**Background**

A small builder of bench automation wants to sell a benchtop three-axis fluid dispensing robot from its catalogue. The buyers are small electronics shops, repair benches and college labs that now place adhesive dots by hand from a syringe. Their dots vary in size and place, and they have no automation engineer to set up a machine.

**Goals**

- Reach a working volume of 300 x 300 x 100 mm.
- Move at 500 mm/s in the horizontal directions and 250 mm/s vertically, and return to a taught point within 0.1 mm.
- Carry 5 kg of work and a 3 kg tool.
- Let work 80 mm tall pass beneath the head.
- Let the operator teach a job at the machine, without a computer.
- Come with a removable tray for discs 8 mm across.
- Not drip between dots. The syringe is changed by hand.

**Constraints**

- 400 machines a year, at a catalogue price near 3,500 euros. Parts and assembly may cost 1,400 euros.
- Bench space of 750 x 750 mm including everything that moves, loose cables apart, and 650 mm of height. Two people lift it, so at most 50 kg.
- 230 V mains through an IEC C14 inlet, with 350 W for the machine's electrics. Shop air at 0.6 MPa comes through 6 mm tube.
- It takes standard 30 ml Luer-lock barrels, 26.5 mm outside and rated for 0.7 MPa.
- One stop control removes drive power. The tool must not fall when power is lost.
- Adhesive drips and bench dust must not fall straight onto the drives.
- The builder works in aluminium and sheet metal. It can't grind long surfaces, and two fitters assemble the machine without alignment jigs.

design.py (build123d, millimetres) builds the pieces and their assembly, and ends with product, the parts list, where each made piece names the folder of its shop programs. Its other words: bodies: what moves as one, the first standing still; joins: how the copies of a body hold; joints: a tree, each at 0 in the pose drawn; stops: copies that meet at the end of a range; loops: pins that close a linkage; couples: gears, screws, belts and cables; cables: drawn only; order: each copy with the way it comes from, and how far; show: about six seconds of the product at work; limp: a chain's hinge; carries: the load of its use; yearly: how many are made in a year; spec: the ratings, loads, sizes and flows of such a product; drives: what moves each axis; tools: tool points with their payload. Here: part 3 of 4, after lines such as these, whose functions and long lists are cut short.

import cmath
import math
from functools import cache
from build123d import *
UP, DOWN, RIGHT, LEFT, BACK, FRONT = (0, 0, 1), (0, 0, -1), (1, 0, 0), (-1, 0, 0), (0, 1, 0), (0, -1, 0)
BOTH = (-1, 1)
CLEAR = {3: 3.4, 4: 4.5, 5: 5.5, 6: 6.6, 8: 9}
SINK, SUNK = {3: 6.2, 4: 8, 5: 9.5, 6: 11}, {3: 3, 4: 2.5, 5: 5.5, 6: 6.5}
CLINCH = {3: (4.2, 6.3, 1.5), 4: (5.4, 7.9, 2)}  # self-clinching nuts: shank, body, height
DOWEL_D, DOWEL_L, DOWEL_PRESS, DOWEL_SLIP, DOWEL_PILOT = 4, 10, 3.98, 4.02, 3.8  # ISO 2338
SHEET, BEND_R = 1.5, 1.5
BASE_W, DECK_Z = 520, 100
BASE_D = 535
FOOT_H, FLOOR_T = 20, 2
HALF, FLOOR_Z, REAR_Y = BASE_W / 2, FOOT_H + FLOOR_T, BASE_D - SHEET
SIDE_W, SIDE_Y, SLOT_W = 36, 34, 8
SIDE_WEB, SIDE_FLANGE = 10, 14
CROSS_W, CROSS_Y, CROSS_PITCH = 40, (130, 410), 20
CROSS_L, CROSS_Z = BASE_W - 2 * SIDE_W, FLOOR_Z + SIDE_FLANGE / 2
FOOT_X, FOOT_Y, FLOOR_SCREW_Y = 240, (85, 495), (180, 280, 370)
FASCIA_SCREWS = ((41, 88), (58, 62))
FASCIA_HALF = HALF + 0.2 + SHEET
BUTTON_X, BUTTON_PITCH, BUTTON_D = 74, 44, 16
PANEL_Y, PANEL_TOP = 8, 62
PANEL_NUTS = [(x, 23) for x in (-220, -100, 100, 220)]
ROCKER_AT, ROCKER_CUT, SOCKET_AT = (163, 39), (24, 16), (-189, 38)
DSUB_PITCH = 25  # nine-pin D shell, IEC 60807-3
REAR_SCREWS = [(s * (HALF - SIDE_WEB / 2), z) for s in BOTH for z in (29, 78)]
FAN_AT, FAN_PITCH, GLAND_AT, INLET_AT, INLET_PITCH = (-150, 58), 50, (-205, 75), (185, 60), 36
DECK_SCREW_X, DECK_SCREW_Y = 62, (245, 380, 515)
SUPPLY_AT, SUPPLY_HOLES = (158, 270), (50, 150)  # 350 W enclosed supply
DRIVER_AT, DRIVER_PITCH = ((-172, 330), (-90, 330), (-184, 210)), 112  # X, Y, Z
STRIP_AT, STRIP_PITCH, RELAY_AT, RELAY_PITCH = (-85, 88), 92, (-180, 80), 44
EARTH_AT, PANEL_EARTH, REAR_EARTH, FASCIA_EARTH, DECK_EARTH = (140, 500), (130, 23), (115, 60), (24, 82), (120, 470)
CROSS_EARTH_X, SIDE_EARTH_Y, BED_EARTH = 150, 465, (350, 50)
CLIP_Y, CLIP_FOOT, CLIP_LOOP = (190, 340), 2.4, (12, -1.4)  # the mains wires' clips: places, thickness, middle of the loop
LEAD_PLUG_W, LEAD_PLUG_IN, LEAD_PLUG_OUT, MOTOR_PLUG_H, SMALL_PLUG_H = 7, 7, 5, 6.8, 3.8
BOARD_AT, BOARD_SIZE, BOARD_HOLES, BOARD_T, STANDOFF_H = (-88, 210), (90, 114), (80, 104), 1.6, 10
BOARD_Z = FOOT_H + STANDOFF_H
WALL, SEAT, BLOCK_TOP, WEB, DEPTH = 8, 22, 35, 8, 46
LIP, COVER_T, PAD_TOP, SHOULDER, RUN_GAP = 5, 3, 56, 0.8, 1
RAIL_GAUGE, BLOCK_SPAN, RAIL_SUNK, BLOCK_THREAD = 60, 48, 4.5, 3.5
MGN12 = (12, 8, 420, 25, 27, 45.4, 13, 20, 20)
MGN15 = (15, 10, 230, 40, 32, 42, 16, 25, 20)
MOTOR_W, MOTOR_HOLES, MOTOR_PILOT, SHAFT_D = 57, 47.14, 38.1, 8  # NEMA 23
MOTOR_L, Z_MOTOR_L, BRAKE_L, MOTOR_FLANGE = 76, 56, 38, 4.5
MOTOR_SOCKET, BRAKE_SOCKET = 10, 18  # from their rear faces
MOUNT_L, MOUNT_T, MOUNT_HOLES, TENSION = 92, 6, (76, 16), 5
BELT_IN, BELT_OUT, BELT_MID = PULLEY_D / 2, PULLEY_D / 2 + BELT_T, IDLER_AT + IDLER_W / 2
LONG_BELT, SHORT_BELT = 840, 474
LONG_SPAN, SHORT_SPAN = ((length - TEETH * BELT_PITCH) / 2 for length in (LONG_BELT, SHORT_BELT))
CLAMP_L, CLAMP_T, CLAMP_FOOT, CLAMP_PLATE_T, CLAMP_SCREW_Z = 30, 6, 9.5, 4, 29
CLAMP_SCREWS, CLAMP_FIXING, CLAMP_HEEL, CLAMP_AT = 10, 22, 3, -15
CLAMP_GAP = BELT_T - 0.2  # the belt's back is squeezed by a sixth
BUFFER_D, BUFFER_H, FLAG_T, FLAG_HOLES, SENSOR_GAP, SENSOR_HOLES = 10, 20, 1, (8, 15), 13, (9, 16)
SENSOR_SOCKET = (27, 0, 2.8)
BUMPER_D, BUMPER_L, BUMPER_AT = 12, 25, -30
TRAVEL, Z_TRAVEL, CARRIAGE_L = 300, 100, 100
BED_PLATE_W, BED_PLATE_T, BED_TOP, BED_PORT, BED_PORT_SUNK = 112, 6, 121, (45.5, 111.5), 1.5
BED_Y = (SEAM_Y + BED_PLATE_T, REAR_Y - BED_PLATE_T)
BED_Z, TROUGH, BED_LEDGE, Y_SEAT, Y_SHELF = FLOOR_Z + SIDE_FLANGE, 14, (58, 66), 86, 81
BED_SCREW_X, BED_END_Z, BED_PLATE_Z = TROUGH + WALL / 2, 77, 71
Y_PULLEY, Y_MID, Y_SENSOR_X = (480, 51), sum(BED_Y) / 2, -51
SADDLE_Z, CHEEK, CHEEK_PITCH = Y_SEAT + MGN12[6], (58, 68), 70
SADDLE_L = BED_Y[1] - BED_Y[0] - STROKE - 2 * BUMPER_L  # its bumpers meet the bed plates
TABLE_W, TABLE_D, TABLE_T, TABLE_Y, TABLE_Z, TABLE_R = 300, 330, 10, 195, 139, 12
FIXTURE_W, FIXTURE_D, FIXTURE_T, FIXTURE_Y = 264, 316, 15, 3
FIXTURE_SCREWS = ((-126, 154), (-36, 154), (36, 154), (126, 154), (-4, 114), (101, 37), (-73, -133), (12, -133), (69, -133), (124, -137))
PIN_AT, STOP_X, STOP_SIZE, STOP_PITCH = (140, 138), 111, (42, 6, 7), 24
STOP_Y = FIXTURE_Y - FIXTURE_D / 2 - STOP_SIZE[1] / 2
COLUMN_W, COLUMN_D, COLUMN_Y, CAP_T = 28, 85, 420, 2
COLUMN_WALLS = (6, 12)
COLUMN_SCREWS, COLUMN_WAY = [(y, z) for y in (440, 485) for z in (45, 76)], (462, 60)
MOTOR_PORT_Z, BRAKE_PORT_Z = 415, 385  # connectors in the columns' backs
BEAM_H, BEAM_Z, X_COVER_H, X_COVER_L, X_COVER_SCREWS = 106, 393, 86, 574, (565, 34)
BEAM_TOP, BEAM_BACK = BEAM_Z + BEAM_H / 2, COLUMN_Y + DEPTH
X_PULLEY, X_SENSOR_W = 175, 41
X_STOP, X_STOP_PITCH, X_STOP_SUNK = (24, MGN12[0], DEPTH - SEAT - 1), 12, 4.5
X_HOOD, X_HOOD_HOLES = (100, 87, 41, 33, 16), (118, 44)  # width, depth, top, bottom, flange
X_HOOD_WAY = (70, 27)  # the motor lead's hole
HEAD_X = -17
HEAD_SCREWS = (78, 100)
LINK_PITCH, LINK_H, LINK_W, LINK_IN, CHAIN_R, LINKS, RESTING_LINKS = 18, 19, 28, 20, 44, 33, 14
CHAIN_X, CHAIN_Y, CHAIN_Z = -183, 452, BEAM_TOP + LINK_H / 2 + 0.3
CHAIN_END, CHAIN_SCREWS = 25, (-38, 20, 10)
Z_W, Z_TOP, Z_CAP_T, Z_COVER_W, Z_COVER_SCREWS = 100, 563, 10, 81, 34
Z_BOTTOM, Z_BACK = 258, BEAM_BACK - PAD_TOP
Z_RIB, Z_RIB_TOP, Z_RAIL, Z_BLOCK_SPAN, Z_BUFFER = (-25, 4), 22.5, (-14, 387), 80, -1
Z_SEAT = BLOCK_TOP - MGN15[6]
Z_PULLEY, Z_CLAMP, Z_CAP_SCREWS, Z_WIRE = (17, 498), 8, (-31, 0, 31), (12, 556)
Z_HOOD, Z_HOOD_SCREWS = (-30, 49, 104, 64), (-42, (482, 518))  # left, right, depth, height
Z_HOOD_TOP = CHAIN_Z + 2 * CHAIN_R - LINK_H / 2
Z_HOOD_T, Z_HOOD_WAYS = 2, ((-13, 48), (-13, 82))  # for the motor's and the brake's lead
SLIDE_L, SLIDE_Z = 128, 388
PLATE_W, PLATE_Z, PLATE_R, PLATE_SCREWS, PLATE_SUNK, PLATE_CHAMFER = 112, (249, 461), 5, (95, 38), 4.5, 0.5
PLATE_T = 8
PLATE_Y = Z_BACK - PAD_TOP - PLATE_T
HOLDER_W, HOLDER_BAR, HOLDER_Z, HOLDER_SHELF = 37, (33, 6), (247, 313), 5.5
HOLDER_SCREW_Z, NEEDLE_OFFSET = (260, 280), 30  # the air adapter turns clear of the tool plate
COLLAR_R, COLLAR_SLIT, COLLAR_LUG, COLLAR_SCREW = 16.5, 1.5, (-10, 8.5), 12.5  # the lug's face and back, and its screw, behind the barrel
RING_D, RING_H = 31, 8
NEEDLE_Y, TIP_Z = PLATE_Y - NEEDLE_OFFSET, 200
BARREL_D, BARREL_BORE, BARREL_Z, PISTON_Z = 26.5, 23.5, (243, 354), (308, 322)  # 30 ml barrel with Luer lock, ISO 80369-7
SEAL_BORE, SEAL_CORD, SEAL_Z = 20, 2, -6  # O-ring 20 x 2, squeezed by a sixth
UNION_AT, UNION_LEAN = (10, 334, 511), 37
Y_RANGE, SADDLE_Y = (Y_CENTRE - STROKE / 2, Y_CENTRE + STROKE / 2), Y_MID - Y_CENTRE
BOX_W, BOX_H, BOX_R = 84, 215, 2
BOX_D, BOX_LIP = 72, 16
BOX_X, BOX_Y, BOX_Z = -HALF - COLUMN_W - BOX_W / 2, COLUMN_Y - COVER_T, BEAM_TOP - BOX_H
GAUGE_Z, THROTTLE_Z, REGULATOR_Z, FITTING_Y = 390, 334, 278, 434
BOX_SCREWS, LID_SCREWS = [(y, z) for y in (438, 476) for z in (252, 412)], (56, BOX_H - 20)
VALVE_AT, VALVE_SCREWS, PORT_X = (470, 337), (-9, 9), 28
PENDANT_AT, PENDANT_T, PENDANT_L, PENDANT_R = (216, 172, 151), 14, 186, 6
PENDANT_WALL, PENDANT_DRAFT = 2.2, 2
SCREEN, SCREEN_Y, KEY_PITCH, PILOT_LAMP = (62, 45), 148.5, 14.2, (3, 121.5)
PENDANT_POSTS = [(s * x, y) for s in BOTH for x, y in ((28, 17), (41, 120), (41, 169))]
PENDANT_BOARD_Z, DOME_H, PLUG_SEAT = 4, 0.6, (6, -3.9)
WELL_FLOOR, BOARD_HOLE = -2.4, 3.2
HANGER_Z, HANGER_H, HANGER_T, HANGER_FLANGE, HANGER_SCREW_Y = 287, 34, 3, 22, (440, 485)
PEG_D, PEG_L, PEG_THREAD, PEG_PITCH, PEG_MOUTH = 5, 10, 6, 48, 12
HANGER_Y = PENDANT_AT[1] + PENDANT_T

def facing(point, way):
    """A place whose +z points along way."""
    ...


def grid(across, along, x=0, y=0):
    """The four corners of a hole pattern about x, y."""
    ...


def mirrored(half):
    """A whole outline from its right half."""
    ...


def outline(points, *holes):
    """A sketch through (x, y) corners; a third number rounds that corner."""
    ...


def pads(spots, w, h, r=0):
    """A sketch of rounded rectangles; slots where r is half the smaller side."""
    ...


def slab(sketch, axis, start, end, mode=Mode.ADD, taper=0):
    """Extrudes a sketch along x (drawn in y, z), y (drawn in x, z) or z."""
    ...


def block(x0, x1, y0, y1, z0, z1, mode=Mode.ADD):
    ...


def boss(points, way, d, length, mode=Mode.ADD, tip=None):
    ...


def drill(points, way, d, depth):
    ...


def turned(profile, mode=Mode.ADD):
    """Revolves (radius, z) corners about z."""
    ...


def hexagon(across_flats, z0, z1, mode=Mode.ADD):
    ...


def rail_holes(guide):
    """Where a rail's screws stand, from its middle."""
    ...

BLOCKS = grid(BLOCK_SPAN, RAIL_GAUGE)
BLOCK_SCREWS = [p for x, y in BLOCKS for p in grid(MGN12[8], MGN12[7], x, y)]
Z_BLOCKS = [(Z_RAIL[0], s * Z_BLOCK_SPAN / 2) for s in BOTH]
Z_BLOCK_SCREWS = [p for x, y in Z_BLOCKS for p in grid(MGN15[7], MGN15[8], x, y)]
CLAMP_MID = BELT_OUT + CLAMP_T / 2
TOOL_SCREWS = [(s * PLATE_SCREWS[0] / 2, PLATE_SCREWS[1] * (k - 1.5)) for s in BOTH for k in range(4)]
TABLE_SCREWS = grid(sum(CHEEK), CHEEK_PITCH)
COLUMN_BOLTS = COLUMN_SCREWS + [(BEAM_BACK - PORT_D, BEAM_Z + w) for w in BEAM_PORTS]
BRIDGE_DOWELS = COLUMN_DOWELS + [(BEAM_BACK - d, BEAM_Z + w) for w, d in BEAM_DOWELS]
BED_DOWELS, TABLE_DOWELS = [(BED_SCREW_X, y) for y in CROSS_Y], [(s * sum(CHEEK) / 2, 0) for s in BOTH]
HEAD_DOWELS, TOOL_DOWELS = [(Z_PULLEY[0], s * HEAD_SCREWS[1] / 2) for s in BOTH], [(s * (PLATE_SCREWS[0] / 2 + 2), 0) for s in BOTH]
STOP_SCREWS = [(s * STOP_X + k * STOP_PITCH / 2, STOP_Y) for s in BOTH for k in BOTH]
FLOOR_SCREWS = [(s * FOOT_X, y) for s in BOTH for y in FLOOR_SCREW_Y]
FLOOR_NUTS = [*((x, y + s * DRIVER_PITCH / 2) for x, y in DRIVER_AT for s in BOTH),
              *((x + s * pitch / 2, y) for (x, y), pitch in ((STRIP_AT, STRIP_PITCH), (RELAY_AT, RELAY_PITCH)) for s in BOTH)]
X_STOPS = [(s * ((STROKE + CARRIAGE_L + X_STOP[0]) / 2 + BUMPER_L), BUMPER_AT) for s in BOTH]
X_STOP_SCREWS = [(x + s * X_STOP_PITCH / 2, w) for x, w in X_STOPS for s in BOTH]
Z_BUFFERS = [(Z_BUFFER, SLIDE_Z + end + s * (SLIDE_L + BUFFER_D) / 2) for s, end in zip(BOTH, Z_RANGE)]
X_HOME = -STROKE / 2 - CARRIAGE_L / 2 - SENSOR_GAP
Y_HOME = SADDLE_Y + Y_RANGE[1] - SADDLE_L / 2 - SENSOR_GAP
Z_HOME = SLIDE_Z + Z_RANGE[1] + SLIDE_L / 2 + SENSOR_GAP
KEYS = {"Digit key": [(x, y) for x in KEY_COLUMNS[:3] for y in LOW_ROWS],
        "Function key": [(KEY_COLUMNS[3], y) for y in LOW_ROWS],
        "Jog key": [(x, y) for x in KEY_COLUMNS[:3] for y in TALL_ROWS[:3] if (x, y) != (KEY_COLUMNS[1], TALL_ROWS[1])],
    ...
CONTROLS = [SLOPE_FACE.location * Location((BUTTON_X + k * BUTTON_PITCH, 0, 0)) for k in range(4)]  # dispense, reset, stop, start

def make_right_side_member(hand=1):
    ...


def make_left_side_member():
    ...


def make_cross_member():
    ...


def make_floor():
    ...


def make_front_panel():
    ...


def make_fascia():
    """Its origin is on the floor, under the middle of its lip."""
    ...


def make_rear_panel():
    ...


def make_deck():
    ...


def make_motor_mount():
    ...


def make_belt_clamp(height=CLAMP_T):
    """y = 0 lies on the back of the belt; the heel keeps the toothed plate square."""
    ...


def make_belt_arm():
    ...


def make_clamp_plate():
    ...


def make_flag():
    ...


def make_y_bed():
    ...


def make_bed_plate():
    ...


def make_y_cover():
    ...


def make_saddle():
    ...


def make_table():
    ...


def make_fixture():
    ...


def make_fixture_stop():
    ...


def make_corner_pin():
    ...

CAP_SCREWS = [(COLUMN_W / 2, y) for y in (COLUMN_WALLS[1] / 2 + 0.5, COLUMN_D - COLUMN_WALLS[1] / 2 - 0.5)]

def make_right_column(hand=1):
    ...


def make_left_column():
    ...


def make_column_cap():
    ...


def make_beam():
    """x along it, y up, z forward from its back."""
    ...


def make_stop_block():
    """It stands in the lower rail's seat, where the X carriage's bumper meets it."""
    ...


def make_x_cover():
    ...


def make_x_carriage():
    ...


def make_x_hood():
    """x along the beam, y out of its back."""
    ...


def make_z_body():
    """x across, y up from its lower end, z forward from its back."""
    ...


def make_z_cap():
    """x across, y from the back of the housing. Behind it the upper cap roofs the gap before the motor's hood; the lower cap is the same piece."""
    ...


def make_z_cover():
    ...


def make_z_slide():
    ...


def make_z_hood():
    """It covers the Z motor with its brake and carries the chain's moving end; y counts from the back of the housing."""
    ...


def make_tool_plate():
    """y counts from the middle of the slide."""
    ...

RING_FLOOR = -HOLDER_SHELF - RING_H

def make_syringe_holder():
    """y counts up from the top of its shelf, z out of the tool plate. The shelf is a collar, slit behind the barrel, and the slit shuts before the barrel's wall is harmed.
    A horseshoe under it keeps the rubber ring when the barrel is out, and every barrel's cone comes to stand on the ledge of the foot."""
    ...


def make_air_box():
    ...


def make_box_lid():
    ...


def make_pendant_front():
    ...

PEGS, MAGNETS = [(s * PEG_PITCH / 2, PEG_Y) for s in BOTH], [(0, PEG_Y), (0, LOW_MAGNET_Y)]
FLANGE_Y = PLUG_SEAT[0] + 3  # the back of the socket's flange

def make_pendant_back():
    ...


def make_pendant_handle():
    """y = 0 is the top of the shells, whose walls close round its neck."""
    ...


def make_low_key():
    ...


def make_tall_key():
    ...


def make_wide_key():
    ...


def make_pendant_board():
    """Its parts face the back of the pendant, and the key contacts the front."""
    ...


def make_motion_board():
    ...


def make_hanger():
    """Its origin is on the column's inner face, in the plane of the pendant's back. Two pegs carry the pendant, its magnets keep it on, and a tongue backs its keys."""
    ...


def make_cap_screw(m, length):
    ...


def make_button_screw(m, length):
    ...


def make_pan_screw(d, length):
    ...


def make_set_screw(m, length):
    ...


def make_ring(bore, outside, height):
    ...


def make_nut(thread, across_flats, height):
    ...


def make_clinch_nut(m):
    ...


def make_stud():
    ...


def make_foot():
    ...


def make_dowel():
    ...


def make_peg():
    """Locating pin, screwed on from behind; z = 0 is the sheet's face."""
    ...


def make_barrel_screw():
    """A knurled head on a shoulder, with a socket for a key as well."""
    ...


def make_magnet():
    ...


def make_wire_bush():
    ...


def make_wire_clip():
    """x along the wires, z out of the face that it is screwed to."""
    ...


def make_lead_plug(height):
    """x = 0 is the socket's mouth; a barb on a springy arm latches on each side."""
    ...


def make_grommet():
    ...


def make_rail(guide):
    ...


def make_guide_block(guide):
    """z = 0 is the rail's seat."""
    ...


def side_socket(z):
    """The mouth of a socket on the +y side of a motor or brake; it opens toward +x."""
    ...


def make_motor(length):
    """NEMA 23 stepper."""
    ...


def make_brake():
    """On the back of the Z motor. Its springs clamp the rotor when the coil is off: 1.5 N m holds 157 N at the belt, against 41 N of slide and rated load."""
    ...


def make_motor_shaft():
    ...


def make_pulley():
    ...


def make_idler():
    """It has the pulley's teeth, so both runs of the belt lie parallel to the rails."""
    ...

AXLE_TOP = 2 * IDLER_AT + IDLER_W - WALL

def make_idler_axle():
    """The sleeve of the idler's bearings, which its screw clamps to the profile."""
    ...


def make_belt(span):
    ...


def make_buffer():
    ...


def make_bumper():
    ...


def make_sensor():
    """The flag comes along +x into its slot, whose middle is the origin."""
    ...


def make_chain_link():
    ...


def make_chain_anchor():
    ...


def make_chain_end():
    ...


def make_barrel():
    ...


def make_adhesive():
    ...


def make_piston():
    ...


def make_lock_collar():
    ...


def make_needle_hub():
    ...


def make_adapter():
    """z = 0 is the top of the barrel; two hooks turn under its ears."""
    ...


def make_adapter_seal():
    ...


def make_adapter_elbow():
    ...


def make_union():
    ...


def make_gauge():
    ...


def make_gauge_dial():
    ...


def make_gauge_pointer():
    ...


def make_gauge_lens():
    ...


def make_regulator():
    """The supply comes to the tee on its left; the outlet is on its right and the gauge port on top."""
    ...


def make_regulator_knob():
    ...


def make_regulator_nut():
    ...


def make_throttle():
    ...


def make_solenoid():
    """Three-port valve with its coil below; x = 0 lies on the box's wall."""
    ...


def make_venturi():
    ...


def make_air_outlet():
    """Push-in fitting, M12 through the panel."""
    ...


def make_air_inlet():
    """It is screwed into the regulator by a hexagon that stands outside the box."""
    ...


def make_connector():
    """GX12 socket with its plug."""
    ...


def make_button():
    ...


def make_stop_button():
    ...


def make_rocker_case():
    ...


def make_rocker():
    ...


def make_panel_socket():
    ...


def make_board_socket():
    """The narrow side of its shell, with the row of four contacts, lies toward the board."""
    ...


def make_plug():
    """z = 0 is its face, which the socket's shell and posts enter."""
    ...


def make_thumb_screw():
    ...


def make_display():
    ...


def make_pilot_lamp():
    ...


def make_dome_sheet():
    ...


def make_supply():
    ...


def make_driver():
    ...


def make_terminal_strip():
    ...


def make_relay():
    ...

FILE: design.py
def make_inlet():
    with BuildPart() as inlet:
        slab(outline(mirrored([(15, -17, 2), (23, 0, 5), (15, 17, 2)])), "z", 0, 3)
        slab(pads([(0, 0)], 27, 31, 2), "z", -22, 0)
        slab(outline(mirrored([(12, -3), (12, 8), (7, 13)])), "z", -14, 3, Mode.SUBTRACT)
        slab(pads([(-7, 3), (0, 7), (7, 3)], 2, 4), "z", -14, -1)
        slab(pads([(0, -9.5)], 22, 7, 1), "z", 3, 4)
        drill([(s * INLET_PITCH / 2, 0, 0) for s in BOTH], UP, CLEAR[3], 3)
    return inlet.part


def make_fan():
    with BuildPart() as fan:
        slab(pads([(0, 0)], 60, 60, 4), "z", 0, 15)
        drill([(0, 0, 0)], UP, 57, 15)
        drill([(x, y, 0) for x, y in grid(FAN_PITCH, FAN_PITCH)], UP, 2.8, 15)
        boss([(0, 0, 0)], UP, 26, 14)
        block(-29, 29, -1.5, 1.5, 0, 2)
        with PolarLocations(0, 7):
            with Locations(Location((19.5, 0, 8), (35, 0, 0))):
                Box(15, 13, 1)
    return fan.part


def make_gland():
    with BuildPart() as gland:
        turned([(2.5, -8), (6, -8), (6, 5.5), (8.3, 5.5), (8.3, 16), (6, 22), (2.5, 22)])
        hexagon(15, 0, 3.5)
        drill([(0, 0, 0)], UP, 5, 4)
    return gland.part


@cache
def make_earth_lug(sides=BOTH):
    with BuildPart() as lug:
        boss([(0, 0, 0)], UP, 8.5, 0.8)
        for s in sides:
            block(0, s * 15, -2.5, 2.5, 0, 0.8)
            block(s * 10, s * 16, -2.5, 2.5, 0, 5)
        drill([(0, 0, 0)], UP, 4.3, 1)
    return lug.part


# ---------------------------------------------------------------- places

def frame(origin, x_dir=RIGHT, z_dir=FRONT):
    """A place; left as it is, its y points up and its z at the operator."""
    return Plane(origin, x_dir, z_dir).location


def spots(at, pattern, z, way=UP):
    """Places for screws or nuts on a pattern in the frame at."""
    return [at * facing((x, y, z), way) for x, y in pattern]


ON_X, ON_Y, ON_Z = frame((0, BEAM_BACK, BEAM_Z)), Location(), frame((HEAD_X, Z_BACK, 0))
HEAD, SADDLE, SLIDE = ON_X * Pos(HEAD_X, 0, BLOCK_TOP), Pos(0, SADDLE_Y, SADDLE_Z), ON_Z * Pos(0, SLIDE_Z, BLOCK_TOP)
ALONG = Rot(0, 0, 90)
DRIVES = [ON_X * Pos(X_PULLEY, 0, 0), frame((-TROUGH - WALL, *Y_PULLEY), BACK, RIGHT), ON_Z * Pos(*Z_PULLEY) * ALONG]  # X, Y, Z
MOTORS = [at * Pos(0, 0, -MOUNT_T) for at in DRIVES]
BRAKE = MOTORS[2] * Pos(0, 0, -Z_MOTOR_L)
MOTOR_PLUGS = [at * side_socket(MOTOR_SOCKET - length) for at, length in zip(MOTORS, (MOTOR_L, MOTOR_L, Z_MOTOR_L))]
BRAKE_PLUG = BRAKE * side_socket(BRAKE_SOCKET - BRAKE_L)
IDLERS = [at * Pos(-span, 0, 0) for at, span in zip(DRIVES, (LONG_SPAN, LONG_SPAN, SHORT_SPAN))]
CLAMPS = [at * Pos(x, 0, CLAMP_FOOT) * Rot(0, 0, turn) * Pos(0, BELT_OUT, 0) for at, x, turn in
          zip(DRIVES, (HEAD_X + CLAMP_AT - X_PULLEY, SADDLE_Y + CLAMP_AT - Y_PULLEY[0], SLIDE_Z + Z_CLAMP - Z_PULLEY[1]), (0, 0, 180))]
CLAMP_PLATES = [at * frame((0, -CLAMP_GAP, 0), LEFT, BACK) for at in CLAMPS]
RAILS = [*(ON_X * Pos(0, s * RAIL_GAUGE / 2, SEAT) for s in BOTH), *(Pos(s * RAIL_GAUGE / 2, Y_MID, Y_SEAT) * ALONG for s in BOTH)]
Z_RAIL_AT = ON_Z * Pos(*Z_RAIL, Z_SEAT) * ALONG
CARRIAGES = [HEAD, SADDLE * ALONG]
BUMPERS = [at * facing((s * length / 2, BUMPER_AT, WEB / 2), (s, 0, 0)) for at, length in zip(CARRIAGES, (CARRIAGE_L, SADDLE_L)) for s in BOTH]
SENSORS = [ON_X * Pos(X_HOME, X_SENSOR_W, SEAT + SHOULDER) * Rot(0, 0, 180), Pos(Y_SENSOR_X, Y_HOME, Y_SEAT + SHOULDER) * Rot(0, 0, -90),
           ON_Z * Pos(Z_RAIL[0], Z_HOME, Z_RIB_TOP) * ALONG]
SENSOR_PLUGS = [at * Pos(*SENSOR_SOCKET) for at in SENSORS]
FLAGS = [HEAD * Pos(-CARRIAGE_L / 2, X_SENSOR_W, WEB / 2) * Rot(0, 0, 180), SADDLE * Pos(Y_SENSOR_X, -SADDLE_L / 2, WEB / 2) * Rot(0, 0, -90),
         SLIDE * Pos(Z_RAIL[0], SLIDE_L / 2, WEB / 2) * ALONG]

BED_PLATES = [frame((0, BED_Y[0], BED_PLATE_Z)), frame((0, BED_Y[1], BED_PLATE_Z), LEFT, BACK)]
TABLE, FLOOR = Pos(0, TABLE_Y, TABLE_Z), Pos(0, 0, FOOT_H)
FRONT_FACE, REAR_FACE = frame((0, PANEL_Y, 0)), frame((0, REAR_Y, 0))
CAPS = [Pos(x, COLUMN_Y, BEAM_TOP - CAP_T) for x in (-HALF - COLUMN_W, HALF)]
Z_CAPS = [Pos(HEAD_X, Z_BACK, z) * Rot(0, 0, 180) for z in (Z_BOTTOM - Z_CAP_T / 2, Z_TOP + Z_CAP_T / 2)]
TOOL, NEEDLE = ON_Z * Pos(0, SLIDE_Z, PAD_TOP), Pos(HEAD_X, NEEDLE_Y, TIP_Z)
ADAPTER, ELBOW_TURN = Pos(HEAD_X, NEEDLE_Y, BARREL_Z[1]), 25
UNION_WAY = (math.sin(math.radians(UNION_LEAN)), 0, -math.cos(math.radians(UNION_LEAN)))
BOX_FACE, LID = frame((BOX_X, BOX_Y, 0)), frame((BOX_X, BOX_Y + BOX_D + SHEET, BOX_Z + BOX_H / 2))
GAUGE, THROTTLE, REGULATOR = (BOX_FACE * Pos(0, z, 0) for z in (GAUGE_Z, THROTTLE_Z, REGULATOR_Z))
VALVE = Pos(BOX_X - BOX_W / 2 + SHEET, *VALVE_AT)
OUTLET, CONNECTOR = Pos(BOX_X, FITTING_Y, BEAM_TOP), facing((BOX_X, FITTING_Y, BOX_Z), DOWN)
AIR_INLET, GLAND = REGULATOR * facing((-PORT_X, 0, -32), DOWN), facing((GLAND_AT[0], BASE_D, GLAND_AT[1]), BACK)
PENDANT = frame(PENDANT_AT)
KEYPAD = PENDANT * Pos(0, 0, PENDANT_T - PENDANT_WALL)
SOCKETS = [FRONT_FACE * Pos(*SOCKET_AT), PENDANT * frame((0, FLANGE_Y, PLUG_SEAT[1]), LEFT)]
PLUGS = [at * Pos(0, 0, 3) for at in SOCKETS]
DOWEL_PLACES = [*spots(ON_Y, BED_DOWELS, BED_Z), *spots(SADDLE, TABLE_DOWELS, TABLE_Z - SADDLE_Z), *spots(HEAD, HEAD_DOWELS, PAD_TOP - BLOCK_TOP), *spots(TOOL, TOOL_DOWELS, 0),
                *(facing((s * CROSS_L / 2, y, CROSS_Z), RIGHT) for y in CROSS_Y for s in BOTH), *(facing((s * HALF, y, z), RIGHT) for y, z in BRIDGE_DOWELS for s in BOTH)]
# Earth studs in floor, front panel, rear panel, fascia and both decks; earth screws in both side members, the rear cross member (two) and the Y bed
EARTHS = [Pos(*EARTH_AT, FLOOR_Z), Pos(*PANEL_EARTH, FLOOR_Z + SHEET), REAR_FACE * Pos(*REAR_EARTH), frame((FASCIA_HALF - SHEET, *FASCIA_EARTH), DOWN, LEFT),
          *(frame((s * DECK_EARTH[0], DECK_EARTH[1], DECK_Z - SHEET), LEFT, DOWN) for s in BOTH)]
BONDS = [*(frame((s * CROSS_L / 2, SIDE_EARTH_Y, CROSS_Z), BACK, (-s, 0, 0)) for s in BOTH), *(Pos(s * CROSS_EARTH_X, CROSS_Y[1], BED_Z) * ALONG for s in BOTH),
         frame((TROUGH + WALL, *BED_EARTH), BACK, RIGHT)]
BOND_LUGS = [at * Pos(0, 0, 0.5) for at in BONDS]  # on a toothed washer that bites through the anodising
CLIPS = [frame((CROSS_L / 2, y, CROSS_Z), FRONT, LEFT) for y in CLIP_Y]
PORTS = [facing((s * (HALF + COLUMN_W / 2), COLUMN_Y + COLUMN_D, z), BACK) for s, z in ((1, MOTOR_PORT_Z), (-1, MOTOR_PORT_Z), (-1, BRAKE_PORT_Z))]  # X motor, Z motor, Z brake and sensor
X_GROMMET = facing((X_PULLEY + X_HOOD[0] / 2, BEAM_BACK + X_HOOD_WAY[0], BEAM_Z + X_HOOD_WAY[1]), RIGHT)
Z_GROMMETS = [Pos(HEAD_X + x, Z_BACK + y, Z_HOOD_TOP) for x, y in Z_HOOD_WAYS]


def crossing(gap, low, high):
    """Where a rising function passes zero."""
    for _ in range(28):
        middle = (low + high) / 2
        low, high = (low, middle) if gap(middle) > 0 else (middle, high)
    return low


@cache
def chain(x=0):
    """The chain's pins, as x + iz, and each link's angle, with the head x from where it is drawn."""
    def track(run, straight):
        turn = min(max(run - straight, 0) / CHAIN_R, math.pi)
        return complex(CHAIN_X + min(run, straight) - max(run - straight - math.pi * CHAIN_R, 0), CHAIN_Z + CHAIN_R) - 1j * cmath.rect(CHAIN_R, turn)

    def pins(straight):
        runs = [0]
        for _ in range(LINKS):
            last = track(runs[-1], straight)
            runs.append(crossing(lambda run: abs(track(run, straight) - last) - LINK_PITCH, runs[-1] + LINK_PITCH, runs[-1] + LINK_PITCH + 1))
        return [track(run, straight) for run in runs]

    found = pins(crossing(lambda straight: pins(straight)[-1].real - HEAD_X - CHAIN_END - x, 0, LINKS * LINK_PITCH))
    return found, [abs(math.degrees(cmath.phase(b - a))) for a, b in zip(found, found[1:])]


PINS, LINK_ANGLES = chain()
LINK_PLACES = [frame((p.real, CHAIN_Y, p.imag)) * Rot(0, 0, a) for p, a in zip(PINS, [*LINK_ANGLES, 180])]

if __name__ == "__main__":
    cap_screw, button_screw, pan_screw = make_cap_screw, make_button_screw, make_pan_screw
    cross_member, foot, deck, bed_plate, column_cap, z_cap = make_cross_member(), make_foot(), make_deck(), make_bed_plate(), make_column_cap(), make_z_cap()
    mount, shaft, pulley, idler, axle, stop_block = make_motor_mount(), make_motor_shaft(), make_pulley(), make_idler(), make_idler_axle(), make_stop_block()
    clamp, clamp_plate, flag, sensor, buffer, bumper = make_belt_clamp(), make_clamp_plate(), make_flag(), make_sensor(), make_buffer(), make_bumper()
    stud, wire_clip, grommet, connector, peg = make_stud(), make_wire_clip(), make_grommet(), make_connector(), make_peg()
    fixture_stop, corner_pin, link, driver, button = make_fixture_stop(), make_corner_pin(), make_chain_link(), make_driver(), make_button()
    low_key, tall_key, plug, thumb_screw, washer = make_low_key(), make_tall_key(), make_plug(), make_thumb_screw(), make_ring(4.3, 9, 0.8)
    assembly = Compound(children=[
        Location((-HALF, SIDE_Y, FLOOR_Z)) * make_left_side_member(),  # Left side member-1
        Location((HALF, SIDE_Y, FLOOR_Z)) * make_right_side_member(),  # Right side member-1
        *[Location((0, y, FLOOR_Z)) * cross_member for y in CROSS_Y],  # Cross member
        *[facing((s * (HALF - SUNK[6]), y + k * CROSS_PITCH / 2, CROSS_Z), (s, 0, 0)) * cap_screw(6, 40) for s in BOTH for y in CROSS_Y for k in BOTH],  # Frame screw
        FLOOR * make_floor(),  # Floor-1
        *[at * button_screw(4, 10) for at in spots(FLOOR, FLOOR_SCREWS, 0, DOWN)],  # Floor screw
        *[FLOOR * Pos(s * FOOT_X, y) * foot for s in BOTH for y in FOOT_Y],  # Foot
        Location((0, PANEL_Y, FLOOR_Z)) * make_front_panel(),  # Front panel-1
        *[at * make_clinch_nut(4) for at in spots(FLOOR, PANEL_NUTS, FLOOR_T + SHEET)],  # Panel nut
        *[at * button_screw(4, 8) for at in spots(FLOOR, PANEL_NUTS, 0, DOWN)],  # Panel screw
        Location() * make_fascia(),  # Fascia-1
        *[facing((s * FASCIA_HALF, y, z), (s, 0, 0)) * button_screw(4, 8) for s in BOTH for y, z in FASCIA_SCREWS],  # Fascia screw
        Location((0, BASE_D, FOOT_H)) * make_rear_panel(),  # Rear panel-1
        *[at * button_screw(4, 10) for at in spots(REAR_FACE, REAR_SCREWS, -SHEET, DOWN)],  # Rear screw
        *[Location((0, 0, DECK_Z - SHEET / 2), (0, turn, 0)) * deck for turn in (180, 0)],  # Deck
        *[Location((s * DECK_SCREW_X, y, DECK_Z)) * button_screw(3, 8) for s in BOTH for y in DECK_SCREW_Y],  # Deck screw

        Location((*SUPPLY_AT, FLOOR_Z)) * make_supply(),  # Power supply-1
        *[at * button_screw(4, 6) for at in spots(FLOOR, grid(*SUPPLY_HOLES, *SUPPLY_AT), 0, DOWN)],  # Supply screw
        *[Location((x, y, FLOOR_Z)) * driver for x, y in DRIVER_AT],  # Stepper driver
        Location((*STRIP_AT, FLOOR_Z)) * make_terminal_strip(),  # Terminal strip-1
        Location((*RELAY_AT, FLOOR_Z)) * make_relay(),  # Stop relay-1
        *[at * make_clinch_nut(4) for at in spots(FLOOR, FLOOR_NUTS, 0, DOWN)],  # Floor nut
        *[at * cap_screw(4, 8) for at in spots(FLOOR, FLOOR_NUTS, FLOOR_T + 3)],  # Electrics screw
        *[at * make_ring(3, CLINCH[3][0], STANDOFF_H) for at in spots(FLOOR, grid(*BOARD_HOLES, *BOARD_AT), 0)],  # Standoff
        Location((*BOARD_AT, BOARD_Z)) * make_motion_board(),  # Motion board-1
        *[at * button_screw(3, 6) for at in spots(FLOOR, grid(*BOARD_HOLES, *BOARD_AT), STANDOFF_H + BOARD_T)],  # Board screw
        *[at * Pos(0, 0, -sheet) * stud for at, sheet in zip(EARTHS, (FLOOR_T, *5 * [SHEET]))],  # Earth stud
        *[at * make_earth_lug() for at in EARTHS[:3] + BOND_LUGS[:2] + BOND_LUGS[3:4]],  # Earth lug
        *[at * make_earth_lug((1,)) for at in EARTHS[3:] + BOND_LUGS[2::2]],  # Ring terminal
        *[at * Pos(0, 0, 0.8) * make_ring(4.3, 8, 0.5) for at in EARTHS],  # Toothed washer
        *[at * make_ring(4.3, 8, 0.5) for at in BONDS],  # Toothed washer
        *[at * Pos(0, 0, 0.8) * cap_screw(4, 8) for at in BOND_LUGS],  # Earth screw
        *[at * wire_clip for at in CLIPS],  # Wire clip
        *[at * Pos(0, 0, CLIP_FOOT) * button_screw(4, 8) for at in CLIPS],  # Clip screw
        *[at * Pos(0, 0, 1.3) * make_nut(4, 7, 3.2) for at in EARTHS],  # Earth nut
        REAR_FACE * Pos(*FAN_AT) * make_fan(),  # Fan-1
        *[at * pan_screw(3.5, 9.5) for at in spots(REAR_FACE, grid(FAN_PITCH, FAN_PITCH, *FAN_AT), -SHEET, DOWN)],  # Fan screw
        frame((INLET_AT[0], BASE_D, INLET_AT[1]), LEFT, BACK) * make_inlet(),  # Mains inlet-1
        *[REAR_FACE * facing((INLET_AT[0] + s * INLET_PITCH / 2, INLET_AT[1], -SHEET - 3), DOWN) * button_screw(3, 8) for s in BOTH],  # Inlet screw
        *[REAR_FACE * Pos(INLET_AT[0] + s * INLET_PITCH / 2, INLET_AT[1]) * ALONG * make_nut(3, 5.5, 2.4) for s in BOTH],  # Inlet nut
        GLAND * make_gland(),  # Cable gland-1
        GLAND * Pos(0, 0, -SHEET - 3) * make_nut(12, 15, 3),  # Gland nut-1
        FRONT_FACE * Pos(*ROCKER_AT) * make_rocker_case(),  # Mains switch-1
        FRONT_FACE * Pos(*ROCKER_AT) * make_rocker(),  # Mains rocker-1
        SOCKETS[0] * make_panel_socket(),  # Pendant socket-1
        *[SOCKETS[0] * Pos(s * DSUB_PITCH / 2, 0, -SHEET - 2.4) * ALONG * make_nut(3, 5.5, 2.4) for s in BOTH],  # Socket nut
        *[CONTROLS[k] * button for k in (0, 1, 3)],  # Push button
        CONTROLS[2] * make_stop_button(),  # Emergency stop-1
        *[at * Pos(0, 0, -SHEET - 3) * make_nut(BUTTON_D, 19, 3) for at in CONTROLS],  # Button nut

        ON_X * make_beam(),  # Beam-1
        Location((0, BED_Y[0], BED_Z)) * make_y_bed(),  # Y bed-1
        ON_Z * Pos(0, Z_BOTTOM) * make_z_body(),  # Z body-1
        *[at * make_rail(MGN12) for at in RAILS],  # Rail
        Z_RAIL_AT * make_rail(MGN15),  # Z rail-1
        *[at * Pos(x, 0, MGN12[1] - RAIL_SUNK) * cap_screw(3, 8) for at in RAILS for x in rail_holes(MGN12)],  # Rail screw
        *[Z_RAIL_AT * Pos(x, 0, MGN15[1] - RAIL_SUNK) * cap_screw(3, 10) for x in rail_holes(MGN15)],  # Z rail screw
        *[at * Pos(x, y, -MGN12[6]) * make_guide_block(MGN12) for at in CARRIAGES for x, y in BLOCKS],  # Guide block
        *[SLIDE * Pos(x, y, -MGN15[6]) * ALONG * make_guide_block(MGN15) for x, y in Z_BLOCKS],  # Z guide block
        HEAD * make_x_carriage(),  # X carriage-1
        SADDLE * make_saddle(),  # Saddle-1
        SLIDE * make_z_slide(),  # Z slide-1
        *[at * Pos(x, y, WEB - SUNK[3]) * cap_screw(3, 8) for at in CARRIAGES for x, y in BLOCK_SCREWS],  # Block screw
        *[SLIDE * Pos(x, y, WEB - SUNK[3]) * cap_screw(3, 8) for x, y in Z_BLOCK_SCREWS],  # Block screw
        *[at * make_motor(MOTOR_L) for at in MOTORS[:2]],  # Motor
        *[at * shaft for at in MOTORS[:2]],  # Motor rotor
        MOTORS[2] * make_motor(Z_MOTOR_L),  # Z motor-1
        MOTORS[2] * shaft,  # Z motor rotor-1
        BRAKE * make_brake(),  # Z brake-1
        *[at * make_lead_plug(MOTOR_PLUG_H) for at in MOTOR_PLUGS],  # Motor plug
        BRAKE_PLUG * make_lead_plug(SMALL_PLUG_H),  # Brake plug-1
        *[at * mount for at in MOTORS],  # Motor mount
        *[p * cap_screw(4, 10) for at in MOTORS for p in spots(at, grid(MOTOR_HOLES, MOTOR_HOLES), -MOTOR_FLANGE, DOWN)],  # Motor screw
        *[p * washer for at in MOTORS for p in spots(at, grid(*MOUNT_HOLES), 0, DOWN)],  # Mount washer
        *[p * cap_screw(4, 14) for at in MOTORS for p in spots(at, grid(*MOUNT_HOLES), -0.8, DOWN)],  # Mount screw
        *[at * pulley for at in DRIVES],  # Pulley
        *[at * p * make_set_screw(4, 5) for at in DRIVES for p in (facing((8.5, 0, 4), RIGHT), facing((0, 9, 4), BACK))],  # Pulley screw
        *[at * idler for at in IDLERS],  # Idler
        *[at * axle for at in IDLERS],  # Idler axle
        *[at * Pos(0, 0, AXLE_TOP) * cap_screw(6, 30) for at in IDLERS],  # Idler screw
        *[at * Pos(0, 0, BELT_MID) * make_belt(LONG_SPAN) for at in DRIVES[:2]],  # Belt
        DRIVES[2] * Pos(0, 0, BELT_MID) * make_belt(SHORT_SPAN),  # Z belt-1
        *[at * clamp for at in CLAMPS[::2]],  # Belt clamp
        CLAMPS[1] * make_belt_arm(),  # Belt arm-1
        *[at * clamp_plate for at in CLAMP_PLATES],  # Clamp plate
        *[at * facing((s * CLAMP_SCREWS / 2, CLAMP_SCREW_Z - CLAMP_FOOT, -CLAMP_PLATE_T), DOWN) * cap_screw(3, 10) for at in CLAMP_PLATES for s in BOTH],  # Clamp screw
        *[at * Pos(s * CLAMP_FIXING / 2, 0, WEB - SUNK[3]) * cap_screw(3, 10) for at in (HEAD * Pos(CLAMP_AT, CLAMP_MID), SADDLE * Pos(0, CLAMP_AT) * ALONG, SLIDE * Pos(Z_PULLEY[0] + CLAMP_MID, Z_CLAMP) * ALONG) for s in BOTH],  # Drive screw
        *[at * sensor for at in SENSORS],  # Home sensor
        *[at * Pos(x, 0, 3) * button_screw(3, 8) for at in SENSORS for x in SENSOR_HOLES],  # Sensor screw
        *[at * make_lead_plug(SMALL_PLUG_H) for at in SENSOR_PLUGS],  # Sensor plug
        *[at * flag for at in FLAGS],  # Flag
        *[at * facing((FLAG_T, y, 0), RIGHT) * button_screw(3, 6) for at in FLAGS for y in FLAG_HOLES],  # Flag screw
        *[at * buffer for at in spots(ON_Z, Z_BUFFERS, Z_RIB_TOP)],  # Buffer
        *[at * bumper for at in BUMPERS],  # Bumper
        *[at * stop_block for at in spots(ON_X, X_STOPS, SEAT)],  # Stop block
        *[at * cap_screw(4, 25) for at in spots(ON_X, X_STOP_SCREWS, SEAT + X_STOP[2] - X_STOP_SUNK)],  # Stop block screw

        *[at * cap_screw(5, 16) for y in CROSS_Y for at in spots(ON_Y, grid(2 * BED_SCREW_X, CROSS_PITCH, 0, y), FLOOR_Z + SUNK[5], DOWN)],  # Bed screw
        *[at * Pos(0, 0, -DOWEL_L / 2) * make_dowel() for at in DOWEL_PLACES],  # Dowel
        *[at * bed_plate for at in BED_PLATES],  # Bed plate
        *[at * Pos(s * BED_SCREW_X, BED_END_Z - BED_PLATE_Z, BED_PLATE_T - SUNK[4]) * button_screw(4, 12) for at in BED_PLATES for s in BOTH],  # Bed plate screw
        Location((0, BED_Y[0], BED_TOP)) * make_y_cover(),  # Y cover-1
        *[at * Pos(s * BED_PORT[0], BED_PORT[1] - BED_PLATE_Z, BED_PLATE_T - BED_PORT_SUNK) * button_screw(4, 12) for at in BED_PLATES for s in BOTH],  # Y cover screw
        TABLE * make_table(),  # Table-1
        *[at * cap_screw(5, 14) for at in spots(SADDLE, TABLE_SCREWS, TABLE_Z + TABLE_T - SUNK[5] - SADDLE_Z)],  # Table screw
        TABLE * Pos(0, FIXTURE_Y, TABLE_T) * make_fixture(),  # Fixture-1
        *[at * make_ring(5.3, 10, 1) for at in spots(TABLE, FIXTURE_SCREWS, TABLE_T + FIXTURE_T)],  # Fixture washer
        *[at * pan_screw(5, 25) for at in spots(TABLE, FIXTURE_SCREWS, TABLE_T + FIXTURE_T + 1)],  # Fixture screw
        *[TABLE * Pos(s * STOP_X, STOP_Y, TABLE_T) * fixture_stop for s in BOTH],  # Fixture stop
        *[at * button_screw(3, 16) for at in spots(TABLE, STOP_SCREWS, 0, DOWN)],  # Stop screw
        *[TABLE * Pos(x, y, TABLE_T) * corner_pin for x, y in grid(2 * PIN_AT[0], 2 * PIN_AT[1])],  # Corner pin

        Location((-HALF, COLUMN_Y, FLOOR_Z)) * make_left_column(),  # Left column-1
        Location((HALF, COLUMN_Y, FLOOR_Z)) * make_right_column(),  # Right column-1
        *[facing((s * (HALF + COLUMN_WALLS[0]), y, z), (s, 0, 0)) * cap_screw(6, 16) for s in BOTH for y, z in COLUMN_BOLTS],  # Column screw
        *[facing((s * (HALF - SIDE_WEB), *COLUMN_WAY), (-s, 0, 0)) * make_wire_bush() for s in BOTH],  # Column grommet
        *[at * column_cap for at in CAPS],  # Column cap
        *[p * button_screw(3, 8) for at in CAPS for p in spots(at, CAP_SCREWS, CAP_T)],  # Column cap screw
        ON_X * Pos(0, 0, DEPTH) * make_x_cover(),  # X cover-1
        *[at * button_screw(4, 10) for at in spots(ON_X, grid(*X_COVER_SCREWS), DEPTH + COVER_T)],  # X cover screw
        Location((X_PULLEY, BEAM_BACK, BEAM_Z)) * make_x_hood(),  # X hood-1
        *[at * button_screw(4, 8) for at in spots(ON_X, grid(*X_HOOD_HOLES, X_PULLEY), -SHEET, DOWN)],  # X hood screw
        X_GROMMET * grommet,  # Grommet-1
        *[at * connector for at in PORTS[:2]],  # Motor connector
        PORTS[2] * connector,  # Brake connector-1

        *[at * cap_screw(5, 16) for at in spots(ON_Z, grid(*HEAD_SCREWS, 0, BEAM_Z), WALL)],  # Head screw
        *[at * z_cap for at in Z_CAPS],  # Z cap
        *[at * facing((u, WALL / 2, s * Z_CAP_T / 2), (0, 0, s)) * button_screw(4, 16) for s, at in zip(BOTH, Z_CAPS) for u in Z_CAP_SCREWS],  # Z cap screw
        ON_Z * Pos(0, (Z_TOP + Z_BOTTOM) / 2, DEPTH) * make_z_cover(),  # Z cover-1
        *[at * button_screw(4, 10) for at in spots(ON_Z, grid(Z_COVER_SCREWS, Z_TOP - Z_BOTTOM + Z_CAP_T, 0, (Z_TOP + Z_BOTTOM) / 2), DEPTH + COVER_T)],  # Z cover screw
        Location((HEAD_X, Z_BACK, Z_HOOD_TOP)) * make_z_hood(),  # Z hood-1
        *[ON_Z * facing((Z_HOOD_SCREWS[0], z, -Z_HOOD_T), DOWN) * button_screw(4, 8) for z in Z_HOOD_SCREWS[1]],  # Z hood screw
        Z_GROMMETS[0] * grommet,  # Grommet-2
        Z_GROMMETS[1] * grommet,  # Grommet-3
        LINK_PLACES[0] * make_chain_anchor(),  # Chain anchor-1
        *[at * link for at in LINK_PLACES[:-1]],  # Chain link
        LINK_PLACES[-1] * make_chain_end(),  # Chain end-1
        *[Location((x, CHAIN_Y + s * CHAIN_SCREWS[2] / 2, z)) * button_screw(3, 6) for x, z in ((CHAIN_X + CHAIN_SCREWS[0], BEAM_TOP + 2.5), (HEAD_X + CHAIN_END - CHAIN_SCREWS[1], Z_HOOD_TOP + 2)) for s in BOTH],  # Chain screw
        *[facing((HEAD_X + CHAIN_END - CHAIN_SCREWS[1], CHAIN_Y + s * CHAIN_SCREWS[2] / 2, Z_HOOD_TOP - Z_HOOD_T), DOWN) * make_clinch_nut(3) for s in BOTH],  # Chain nut

        TOOL * make_tool_plate(),  # Tool plate-1
        *[at * cap_screw(5, 12) for at in spots(TOOL, TOOL_SCREWS, PLATE_T - PLATE_SUNK)],  # Tool plate screw
        frame((HEAD_X, PLATE_Y, HOLDER_Z[1])) * make_syringe_holder(),  # Syringe holder-1
        *[facing((HEAD_X, PLATE_Y - HOLDER_BAR[1] + SUNK[4], z), FRONT) * button_screw(4, 10) for z in HOLDER_SCREW_Z],  # Holder screw
        facing((HEAD_X + COLLAR_LUG[0], PLATE_Y - COLLAR_SCREW, HOLDER_Z[1] - HOLDER_SHELF / 2), LEFT) * make_barrel_screw(),  # Barrel screw-1
        NEEDLE * make_barrel(),  # Syringe barrel-1
        NEEDLE * make_adhesive(),  # Adhesive-1
        NEEDLE * make_piston(),  # Syringe piston-1
        Location((HEAD_X, NEEDLE_Y, HOLDER_Z[1] + RING_FLOOR)) * make_ring(BARREL_D - 0.7, RING_D, RING_H),  # Barrel ring-1
        NEEDLE * make_lock_collar(),  # Lock collar-1
        NEEDLE * make_needle_hub(),  # Needle hub-1
        NEEDLE * make_ring(0.6, 0.9, 18),  # Needle-1
        ADAPTER * make_adapter(),  # Air adapter-1
        ADAPTER * Pos(0, 0, SEAL_Z) * make_adapter_seal(),  # Adapter seal-1
        ADAPTER * Pos(0, 0, 22) * Rot(0, 0, ELBOW_TURN - 90) * make_adapter_elbow(),  # Adapter elbow-1
        facing(UNION_AT, UNION_WAY) * make_union(),  # Tube union-1

        Location((BOX_X, BOX_Y, BOX_Z)) * make_air_box(),  # Air box-1
        *[facing((BOX_X + BOX_W / 2 - SHEET, y, z), LEFT) * button_screw(4, 8) for y, z in BOX_SCREWS],  # Box screw
        LID * make_box_lid(),  # Box lid-1
        *[at * make_clinch_nut(3) for at in spots(LID, grid(*LID_SCREWS), 2 * SHEET)],  # Lid nut
        *[at * button_screw(3, 6) for at in spots(LID, grid(*LID_SCREWS), 0, DOWN)],  # Lid screw
        GAUGE * make_gauge(),  # Gauge-1
        GAUGE * make_gauge_dial(),  # Gauge dial-1
        GAUGE * Rot(0, 0, 115) * make_gauge_pointer(),  # Gauge pointer-1

        GAUGE * make_gauge_lens(),  # Gauge lens-1
        GAUGE * Pos(0, 0, -SHEET - 5) * make_ring(42, 48, 5),  # Gauge ring-1
        THROTTLE * make_throttle(),  # Suck-back valve-1
        THROTTLE * make_ring(12, 16.5, 2.5),  # Suck-back ring-1
        REGULATOR * make_regulator(),  # Regulator-1
        REGULATOR * make_regulator_knob(),  # Regulator knob-1
        REGULATOR * make_regulator_nut(),  # Regulator ring-1
        VALVE * make_solenoid(),  # Solenoid valve-1
        *[VALVE * facing((-SHEET, 0, z), LEFT) * button_screw(3, 6) for z in VALVE_SCREWS],  # Valve screw
        VALVE * facing((22, 0, 9), RIGHT) * make_venturi(),  # Venturi-1
        OUTLET * make_air_outlet(),  # Air outlet-1
        AIR_INLET * make_air_inlet(),  # Air inlet-1
        CONNECTOR * connector,  # Valve connector-1
        *[at * Pos(0, 0, -SHEET - 3) * make_nut(12, 15, 3) for at in (OUTLET, CONNECTOR)],  # Bulkhead nut

        Location((HALF, HANGER_Y, HANGER_Z)) * make_hanger(),  # Hanger-1
        *[facing((HALF - HANGER_T, y, HANGER_Z), LEFT) * button_screw(4, 8) for y in HANGER_SCREW_Y],  # Hanger screw
        *[at * peg for at in spots(PENDANT, PEGS, -PENDANT_T)],  # Hanger peg
        *[at * button_screw(3, 8) for at in spots(PENDANT, PEGS, -PENDANT_T - HANGER_T, DOWN)],  # Peg screw
        *[at * make_magnet() for at in spots(PENDANT, MAGNETS, -PENDANT_T)],  # Magnet
        PENDANT * make_pendant_front(),  # Pendant front-1
        PENDANT * make_pendant_back(),  # Pendant back-1
        PENDANT * Pos(0, PENDANT_L) * make_pendant_handle(),  # Pendant handle-1
        *[at * pan_screw(2.9, 13) for at in spots(PENDANT, PENDANT_POSTS, WELL_FLOOR, DOWN)],  # Pendant screw
        PENDANT * Pos(0, 0, PENDANT_BOARD_Z) * Rot(0, 180, 0) * make_pendant_board(),  # Pendant board-1
        PENDANT * Pos(0, SCREEN_Y, PENDANT_BOARD_Z) * make_display(),  # Display-1
        PENDANT * Pos(0, 0, PENDANT_BOARD_Z) * make_dome_sheet(),  # Dome sheet-1
        PENDANT * Pos(0, PILOT_LAMP[1], PENDANT_BOARD_Z) * make_pilot_lamp(),  # Pilot lamp-1
        SOCKETS[1] * make_board_socket(),  # Board socket-1
        *[KEYPAD * Pos(*p) * low_key for p in KEYS["Digit key"]],  # Digit key
        *[KEYPAD * Pos(*p) * low_key for p in KEYS["Function key"]],  # Function key
        *[KEYPAD * Pos(*p) * tall_key for p in KEYS["Jog key"]],  # Jog key
        *[KEYPAD * Pos(*p) * tall_key for p in KEYS["Speed key"]],  # Speed key
        *[KEYPAD * Pos(*p) * tall_key for p in KEYS["Run key"]],  # Run key
        *[KEYPAD * Pos(*p) * tall_key for p in KEYS["Halt key"]],  # Halt key
        *[KEYPAD * Pos(*p) * tall_key for p in KEYS["Page key"]],  # Page key
        KEYPAD * Pos(*KEYS["Enter key"][0]) * make_wide_key(),  # Enter key-1
        *[at * plug for at in PLUGS],  # Plug
        *[at * Pos(s * DSUB_PITCH / 2, 0, 12) * thumb_screw for at in PLUGS for s in BOTH],  # Thumb screw
    ])


# ---------------------------------------------------------------- the product

def n(piece, first=1, last=None):
    """The names of copies first to last."""
    return [f"{piece}-{k}" for k in range(first, (last or first) + 1)]


def of_axis(k, piece, each=1):
    """The copies on axis k: 0 is X, 1 is Y and 2 is Z."""
    return n(piece, k * each + 1, (k + 1) * each)


def ones(*pieces):
    return [f"{piece}-1" for piece in pieces]


def point(at, local=(0, 0, 0)):
    return [round(v, 4) for v in (at * Pos(*local)).position]


def way_of(at, local=UP):
    return [round(b - a, 4) for a, b in zip(point(at), point(at, local))]


def made(folder, material, finish, **more):
    return {"folder": folder, "material": material, "finish": finish, **more}


def unit(name, finish, material, grams, *threads):
    return {"bought": name, "finish": finish, "material": material, "grams": grams, **({"threads": list(threads)} if threads else {})}


def male(d, pitch, start, end):
    ends = [(0, 0, z) if isinstance(z, (int, float)) else z for z in (start, end)]
    return {"male": True, "d": d, "pitch": pitch, "from": ends[0], "to": ends[1]}


def female(d, pitch, start, end):
    return {**male(d, pitch, start, end), "male": False}


PROFILE, PLATE, SILVER, PAINT = "aluminium 6063-T6", "aluminium 6061-T6", "anodised aluminium", "#e8e9eb paint"
STEEL, BLACK, ORANGE, BLUE = "steel DC01", "black plastic", "#f59a14 plastic", "#1478e6 plastic"
GUIDE_12, GUIDE_15, CHAIN = "linear guide MGN12H, 420 long", "linear guide MGN15C, 230 long", "cable chain 15 x 20, pitch 18, R28"
STEPPER = "stepper motor NEMA 23, 57 x 76, 1.8 deg, 1.9 N m, 3 A, shaft 8 x 30 for 100 N radial"
Z_STEPPER = "stepper motor NEMA 23, 57 x 56, 1.8 deg, 1.2 N m, 2.8 A, shaft 8 x 30 for 100 N radial, with power-off brake 1.5 N m, 24 V 4.5 W"
TOOTHED_IDLER = "toothed idler HTD 3M, 20 teeth, for 15 mm belt, on two ball bearings and a sleeve, bore 6"
MANOMETER, AIR_REGULATOR = "panel pressure gauge 0 to 1 MPa, bezel 50, with push-in elbow", "relieving air regulator, size 2000, set range 0.05 to 0.6 MPa, with push-in fittings"
FILLED_BARREL = "30 ml dispensing barrel for 0.7 MPa, Luer lock, filled with white adhesive, with wiper piston"
AIR_ADAPTER = "air adapter for 30 ml barrel, with NBR O-ring 20 x 2"
MAINS_SWITCH, DISPENSING_NEEDLE = "rocker switch, two poles, 250 V 10 A", "dispensing needle 20 G, Luer lock"
JACK_POSTS = [female(3, 0.5, (s * DSUB_PITCH / 2, 0, 6), (s * DSUB_PITCH / 2, 0, 1.5)) for s in BOTH]
# Set screws, idler screws, peg screws, buffers, bumpers, the inlet's nuts and the screws that ride on an axis go in with medium threadlocker; the barrel's thumb screw stays dry
FASTENERS = {
    "ISO4762 M3x8": ["Block screw", "Rail screw"], "ISO4762 M3x10": ["Z rail screw", "Clamp screw", "Drive screw"], "ISO4762 M4x8": ["Electrics screw", "Earth screw"],
    "ISO4762 M4x10": ["Motor screw"], "ISO4762 M4x14": ["Mount screw"], "ISO4762 M4x25": ["Stop block screw"], "ISO4762 M5x12": ["Tool plate screw"], "ISO4762 M5x14": ["Table screw"],
    "ISO4762 M5x16": ["Bed screw", "Head screw"], "ISO4762 M6x30": ["Idler screw"], "ISO4762 M6x16": ["Column screw"], "ISO4762 M6x40": ["Frame screw"],
    "ISO7380 M3x6": ["Board screw", "Flag screw", "Lid screw", "Valve screw", "Chain screw"], "ISO7380 M3x16": ["Stop screw"],
    "ISO7380 M3x8": ["Deck screw", "Inlet screw", "Sensor screw", "Column cap screw", "Peg screw"], "ISO7380 M4x6": ["Supply screw"],
    "ISO7380 M4x8": ["Panel screw", "Fascia screw", "X hood screw", "Z hood screw", "Box screw", "Hanger screw", "Clip screw"],
    "ISO7380 M4x10": ["Floor screw", "Rear screw", "X cover screw", "Z cover screw", "Holder screw"], "ISO7380 M4x12": ["Bed plate screw", "Y cover screw"],
    "ISO7380 M4x16": ["Z cap screw"], "ISO7045 M5x25": ["Fixture screw"], "ISO4026 M4x5": ["Pulley screw"],
    "TAPPING 3.5x9.5": ["Fan screw"], "TAPPING 2.9x13": ["Pendant screw"], "ISO7089 M4": ["Mount washer"], "ISO7089 M5": ["Fixture washer"], "MAGNET 20x3": ["Magnet"],
    "ISO4032 M3": ["Inlet nut", "Socket nut"], "ISO4032 M4": ["Earth nut"], "CLINCH M3": ["Chain nut", "Lid nut"], "CLINCH M4": ["Panel nut", "Floor nut"],
    "ISO2338 4x10": ["Dowel"], "STANDOFF M3x10": ["Standoff"], "STUD M4x12": ["Earth stud"], "GLAND M12": ["Cable gland"]}
KEY_LOOKS = {"Digit key": ("low_key", "white plastic"), "Function key": ("low_key", "#3d9cf5 plastic"), "Jog key": ("tall_key", "#4a3c32 plastic"),
             "Speed key": ("tall_key", "#f07f23 plastic"), "Run key": ("tall_key", "#3d9cf5 plastic"), "Halt key": ("tall_key", "#d8343c plastic"),
             "Page key": ("tall_key", "white plastic"), "Enter key": ("wide_key", "white plastic")}
PIECES = {
    **{name: made(name.lower().replace(" ", "_"), material, finish) for material, finish, names in (
        (PROFILE, SILVER, ("Left side member", "Right side member", "Left column", "Right column", "Beam", "Y bed", "Z body", "X cover", "Y cover", "Z cover")),
        (PLATE, SILVER, ("Cross member", "Bed plate", "Z cap", "Column cap", "Motor mount", "Belt clamp", "Belt arm", "Clamp plate", "Fixture stop", "Syringe holder", "Tool plate",
                         "X carriage", "Saddle", "Z slide", "Stop block")),
        (STEEL, PAINT, ("Floor", "Front panel", "Fascia", "Rear panel", "Air box", "Box lid", "X hood", "Z hood", "Hanger")),
        ("stainless steel 304", "stainless steel", ("Deck", "Flag")),
        ("acetal (POM)", "#b4d832 plastic", ("Fixture",)), ("ABS", "#2b2b2d plastic", ("Pendant front", "Pendant back")), ("ABS", ORANGE, ("Pendant handle",)),
        ("FR4", "green", ("Motion board", "Pendant board"))) for name in names},
    "Table": made("table", PLATE, SILVER, threads=[female(4, 0.7, (x, y, TABLE_T), (x, y, 0)) for x, y in grid(2 * PIN_AT[0], 2 * PIN_AT[1])]),
    "Corner pin": made("corner_pin", PLATE, "#5a1f9e anodised aluminium", threads=[male(4, 0.7, -1.5, -8)]),
    **{name: made(folder, "ABS", finish) for name, (folder, finish) in KEY_LOOKS.items()},
    **{name: {"bought": standard, **({"finish": "stainless steel"} if standard.startswith(("ISO4", "ISO7")) else {})} for standard, names in FASTENERS.items() for name in names},
    "Foot": unit("rubber machine foot 38 x 20, M8 stud", "black rubber", "rubber", 45, male(8, 1.25, 0, 14)),
    "Rail": unit(GUIDE_12, "steel", "steel", 273), "Z rail": unit(GUIDE_15, "steel", "steel", 244),
    "Guide block": unit(GUIDE_12, "steel", "steel", 54, *(female(3, 0.5, (x, y, 13), (x, y, 13 - BLOCK_THREAD)) for x, y in grid(MGN12[8], MGN12[7]))),
    "Z guide block": unit(GUIDE_15, "steel", "steel", 59, *(female(3, 0.5, (x, y, 16), (x, y, 16 - BLOCK_THREAD)) for x, y in grid(MGN15[8], MGN15[7]))),
    "Motor": unit(STEPPER, "black paint", "steel", 820), "Motor rotor": unit(STEPPER, "steel", "steel", 280),
    "Z motor": unit(Z_STEPPER, "black paint", "steel", 510), "Z motor rotor": unit(Z_STEPPER, "steel", "steel", 190), "Z brake": unit(Z_STEPPER, "black paint", "steel", 330),
    "Motor plug": unit("keyed latching plug, four poles, 5 A", "white plastic", "PA6", 0.6),
    "Brake plug": unit("keyed latching plug, two poles, 2 A", "white plastic", "PA6", 0.3), "Sensor plug": unit("keyed latching plug, three poles, 2 A", "white plastic", "PA6", 0.3),
    "Motor connector": unit("circular connector GX12, keyed, four poles 5 A, plug and socket", "nickel", "zinc", 16, male(12, 1, 0, -10)),
    "Brake connector": unit("circular connector GX12, keyed, five poles 3 A, plug and socket", "nickel", "zinc", 16, male(12, 1, 0, -10)),
    "Idler": unit(TOOTHED_IDLER, "aluminium", "aluminium", 12), "Idler axle": unit(TOOTHED_IDLER, "steel", "steel", 5),
    "Pulley": unit("timing pulley HTD 3M, 20 teeth, for 15 mm belt, bore 8", "aluminium", "aluminium", 16, female(4, 0.7, (9, 0, 4), (3.5, 0, 4)), female(4, 0.7, (0, 9, 4), (0, 4, 4))),
    "Belt": unit(f"timing belt HTD {LONG_BELT}-3M-15, corded", "black rubber", "rubber", 32), "Z belt": unit(f"timing belt HTD {SHORT_BELT}-3M-15, corded", "black rubber", "rubber", 18),
    "Buffer": unit("urethane-coated stop pin 10 x 20, M6", "black rubber", "steel", 9, male(6, 1, 0, -6)),
    "Bumper": unit("urethane bumper 12 x 25, Shore 90 A, on a steel M4 stud", "black rubber", "rubber", 5, male(4, 0.7, 0, -6)),
    "Barrel screw": unit("knurled thumb screw M3 x 20, head 12, with hexagon socket", "stainless steel", "stainless steel", 5, male(3, 0.5, 0, -20)),
    "Hanger peg": unit("locating pin 5 x 10, tapered tip, tapped M3", "stainless steel", "stainless steel", 1, female(3, 0.5, 0, PEG_THREAD)),
    "Wire clip": unit("P-clip for 5 mm, M4 hole", "white plastic", "PA6", 0.5),
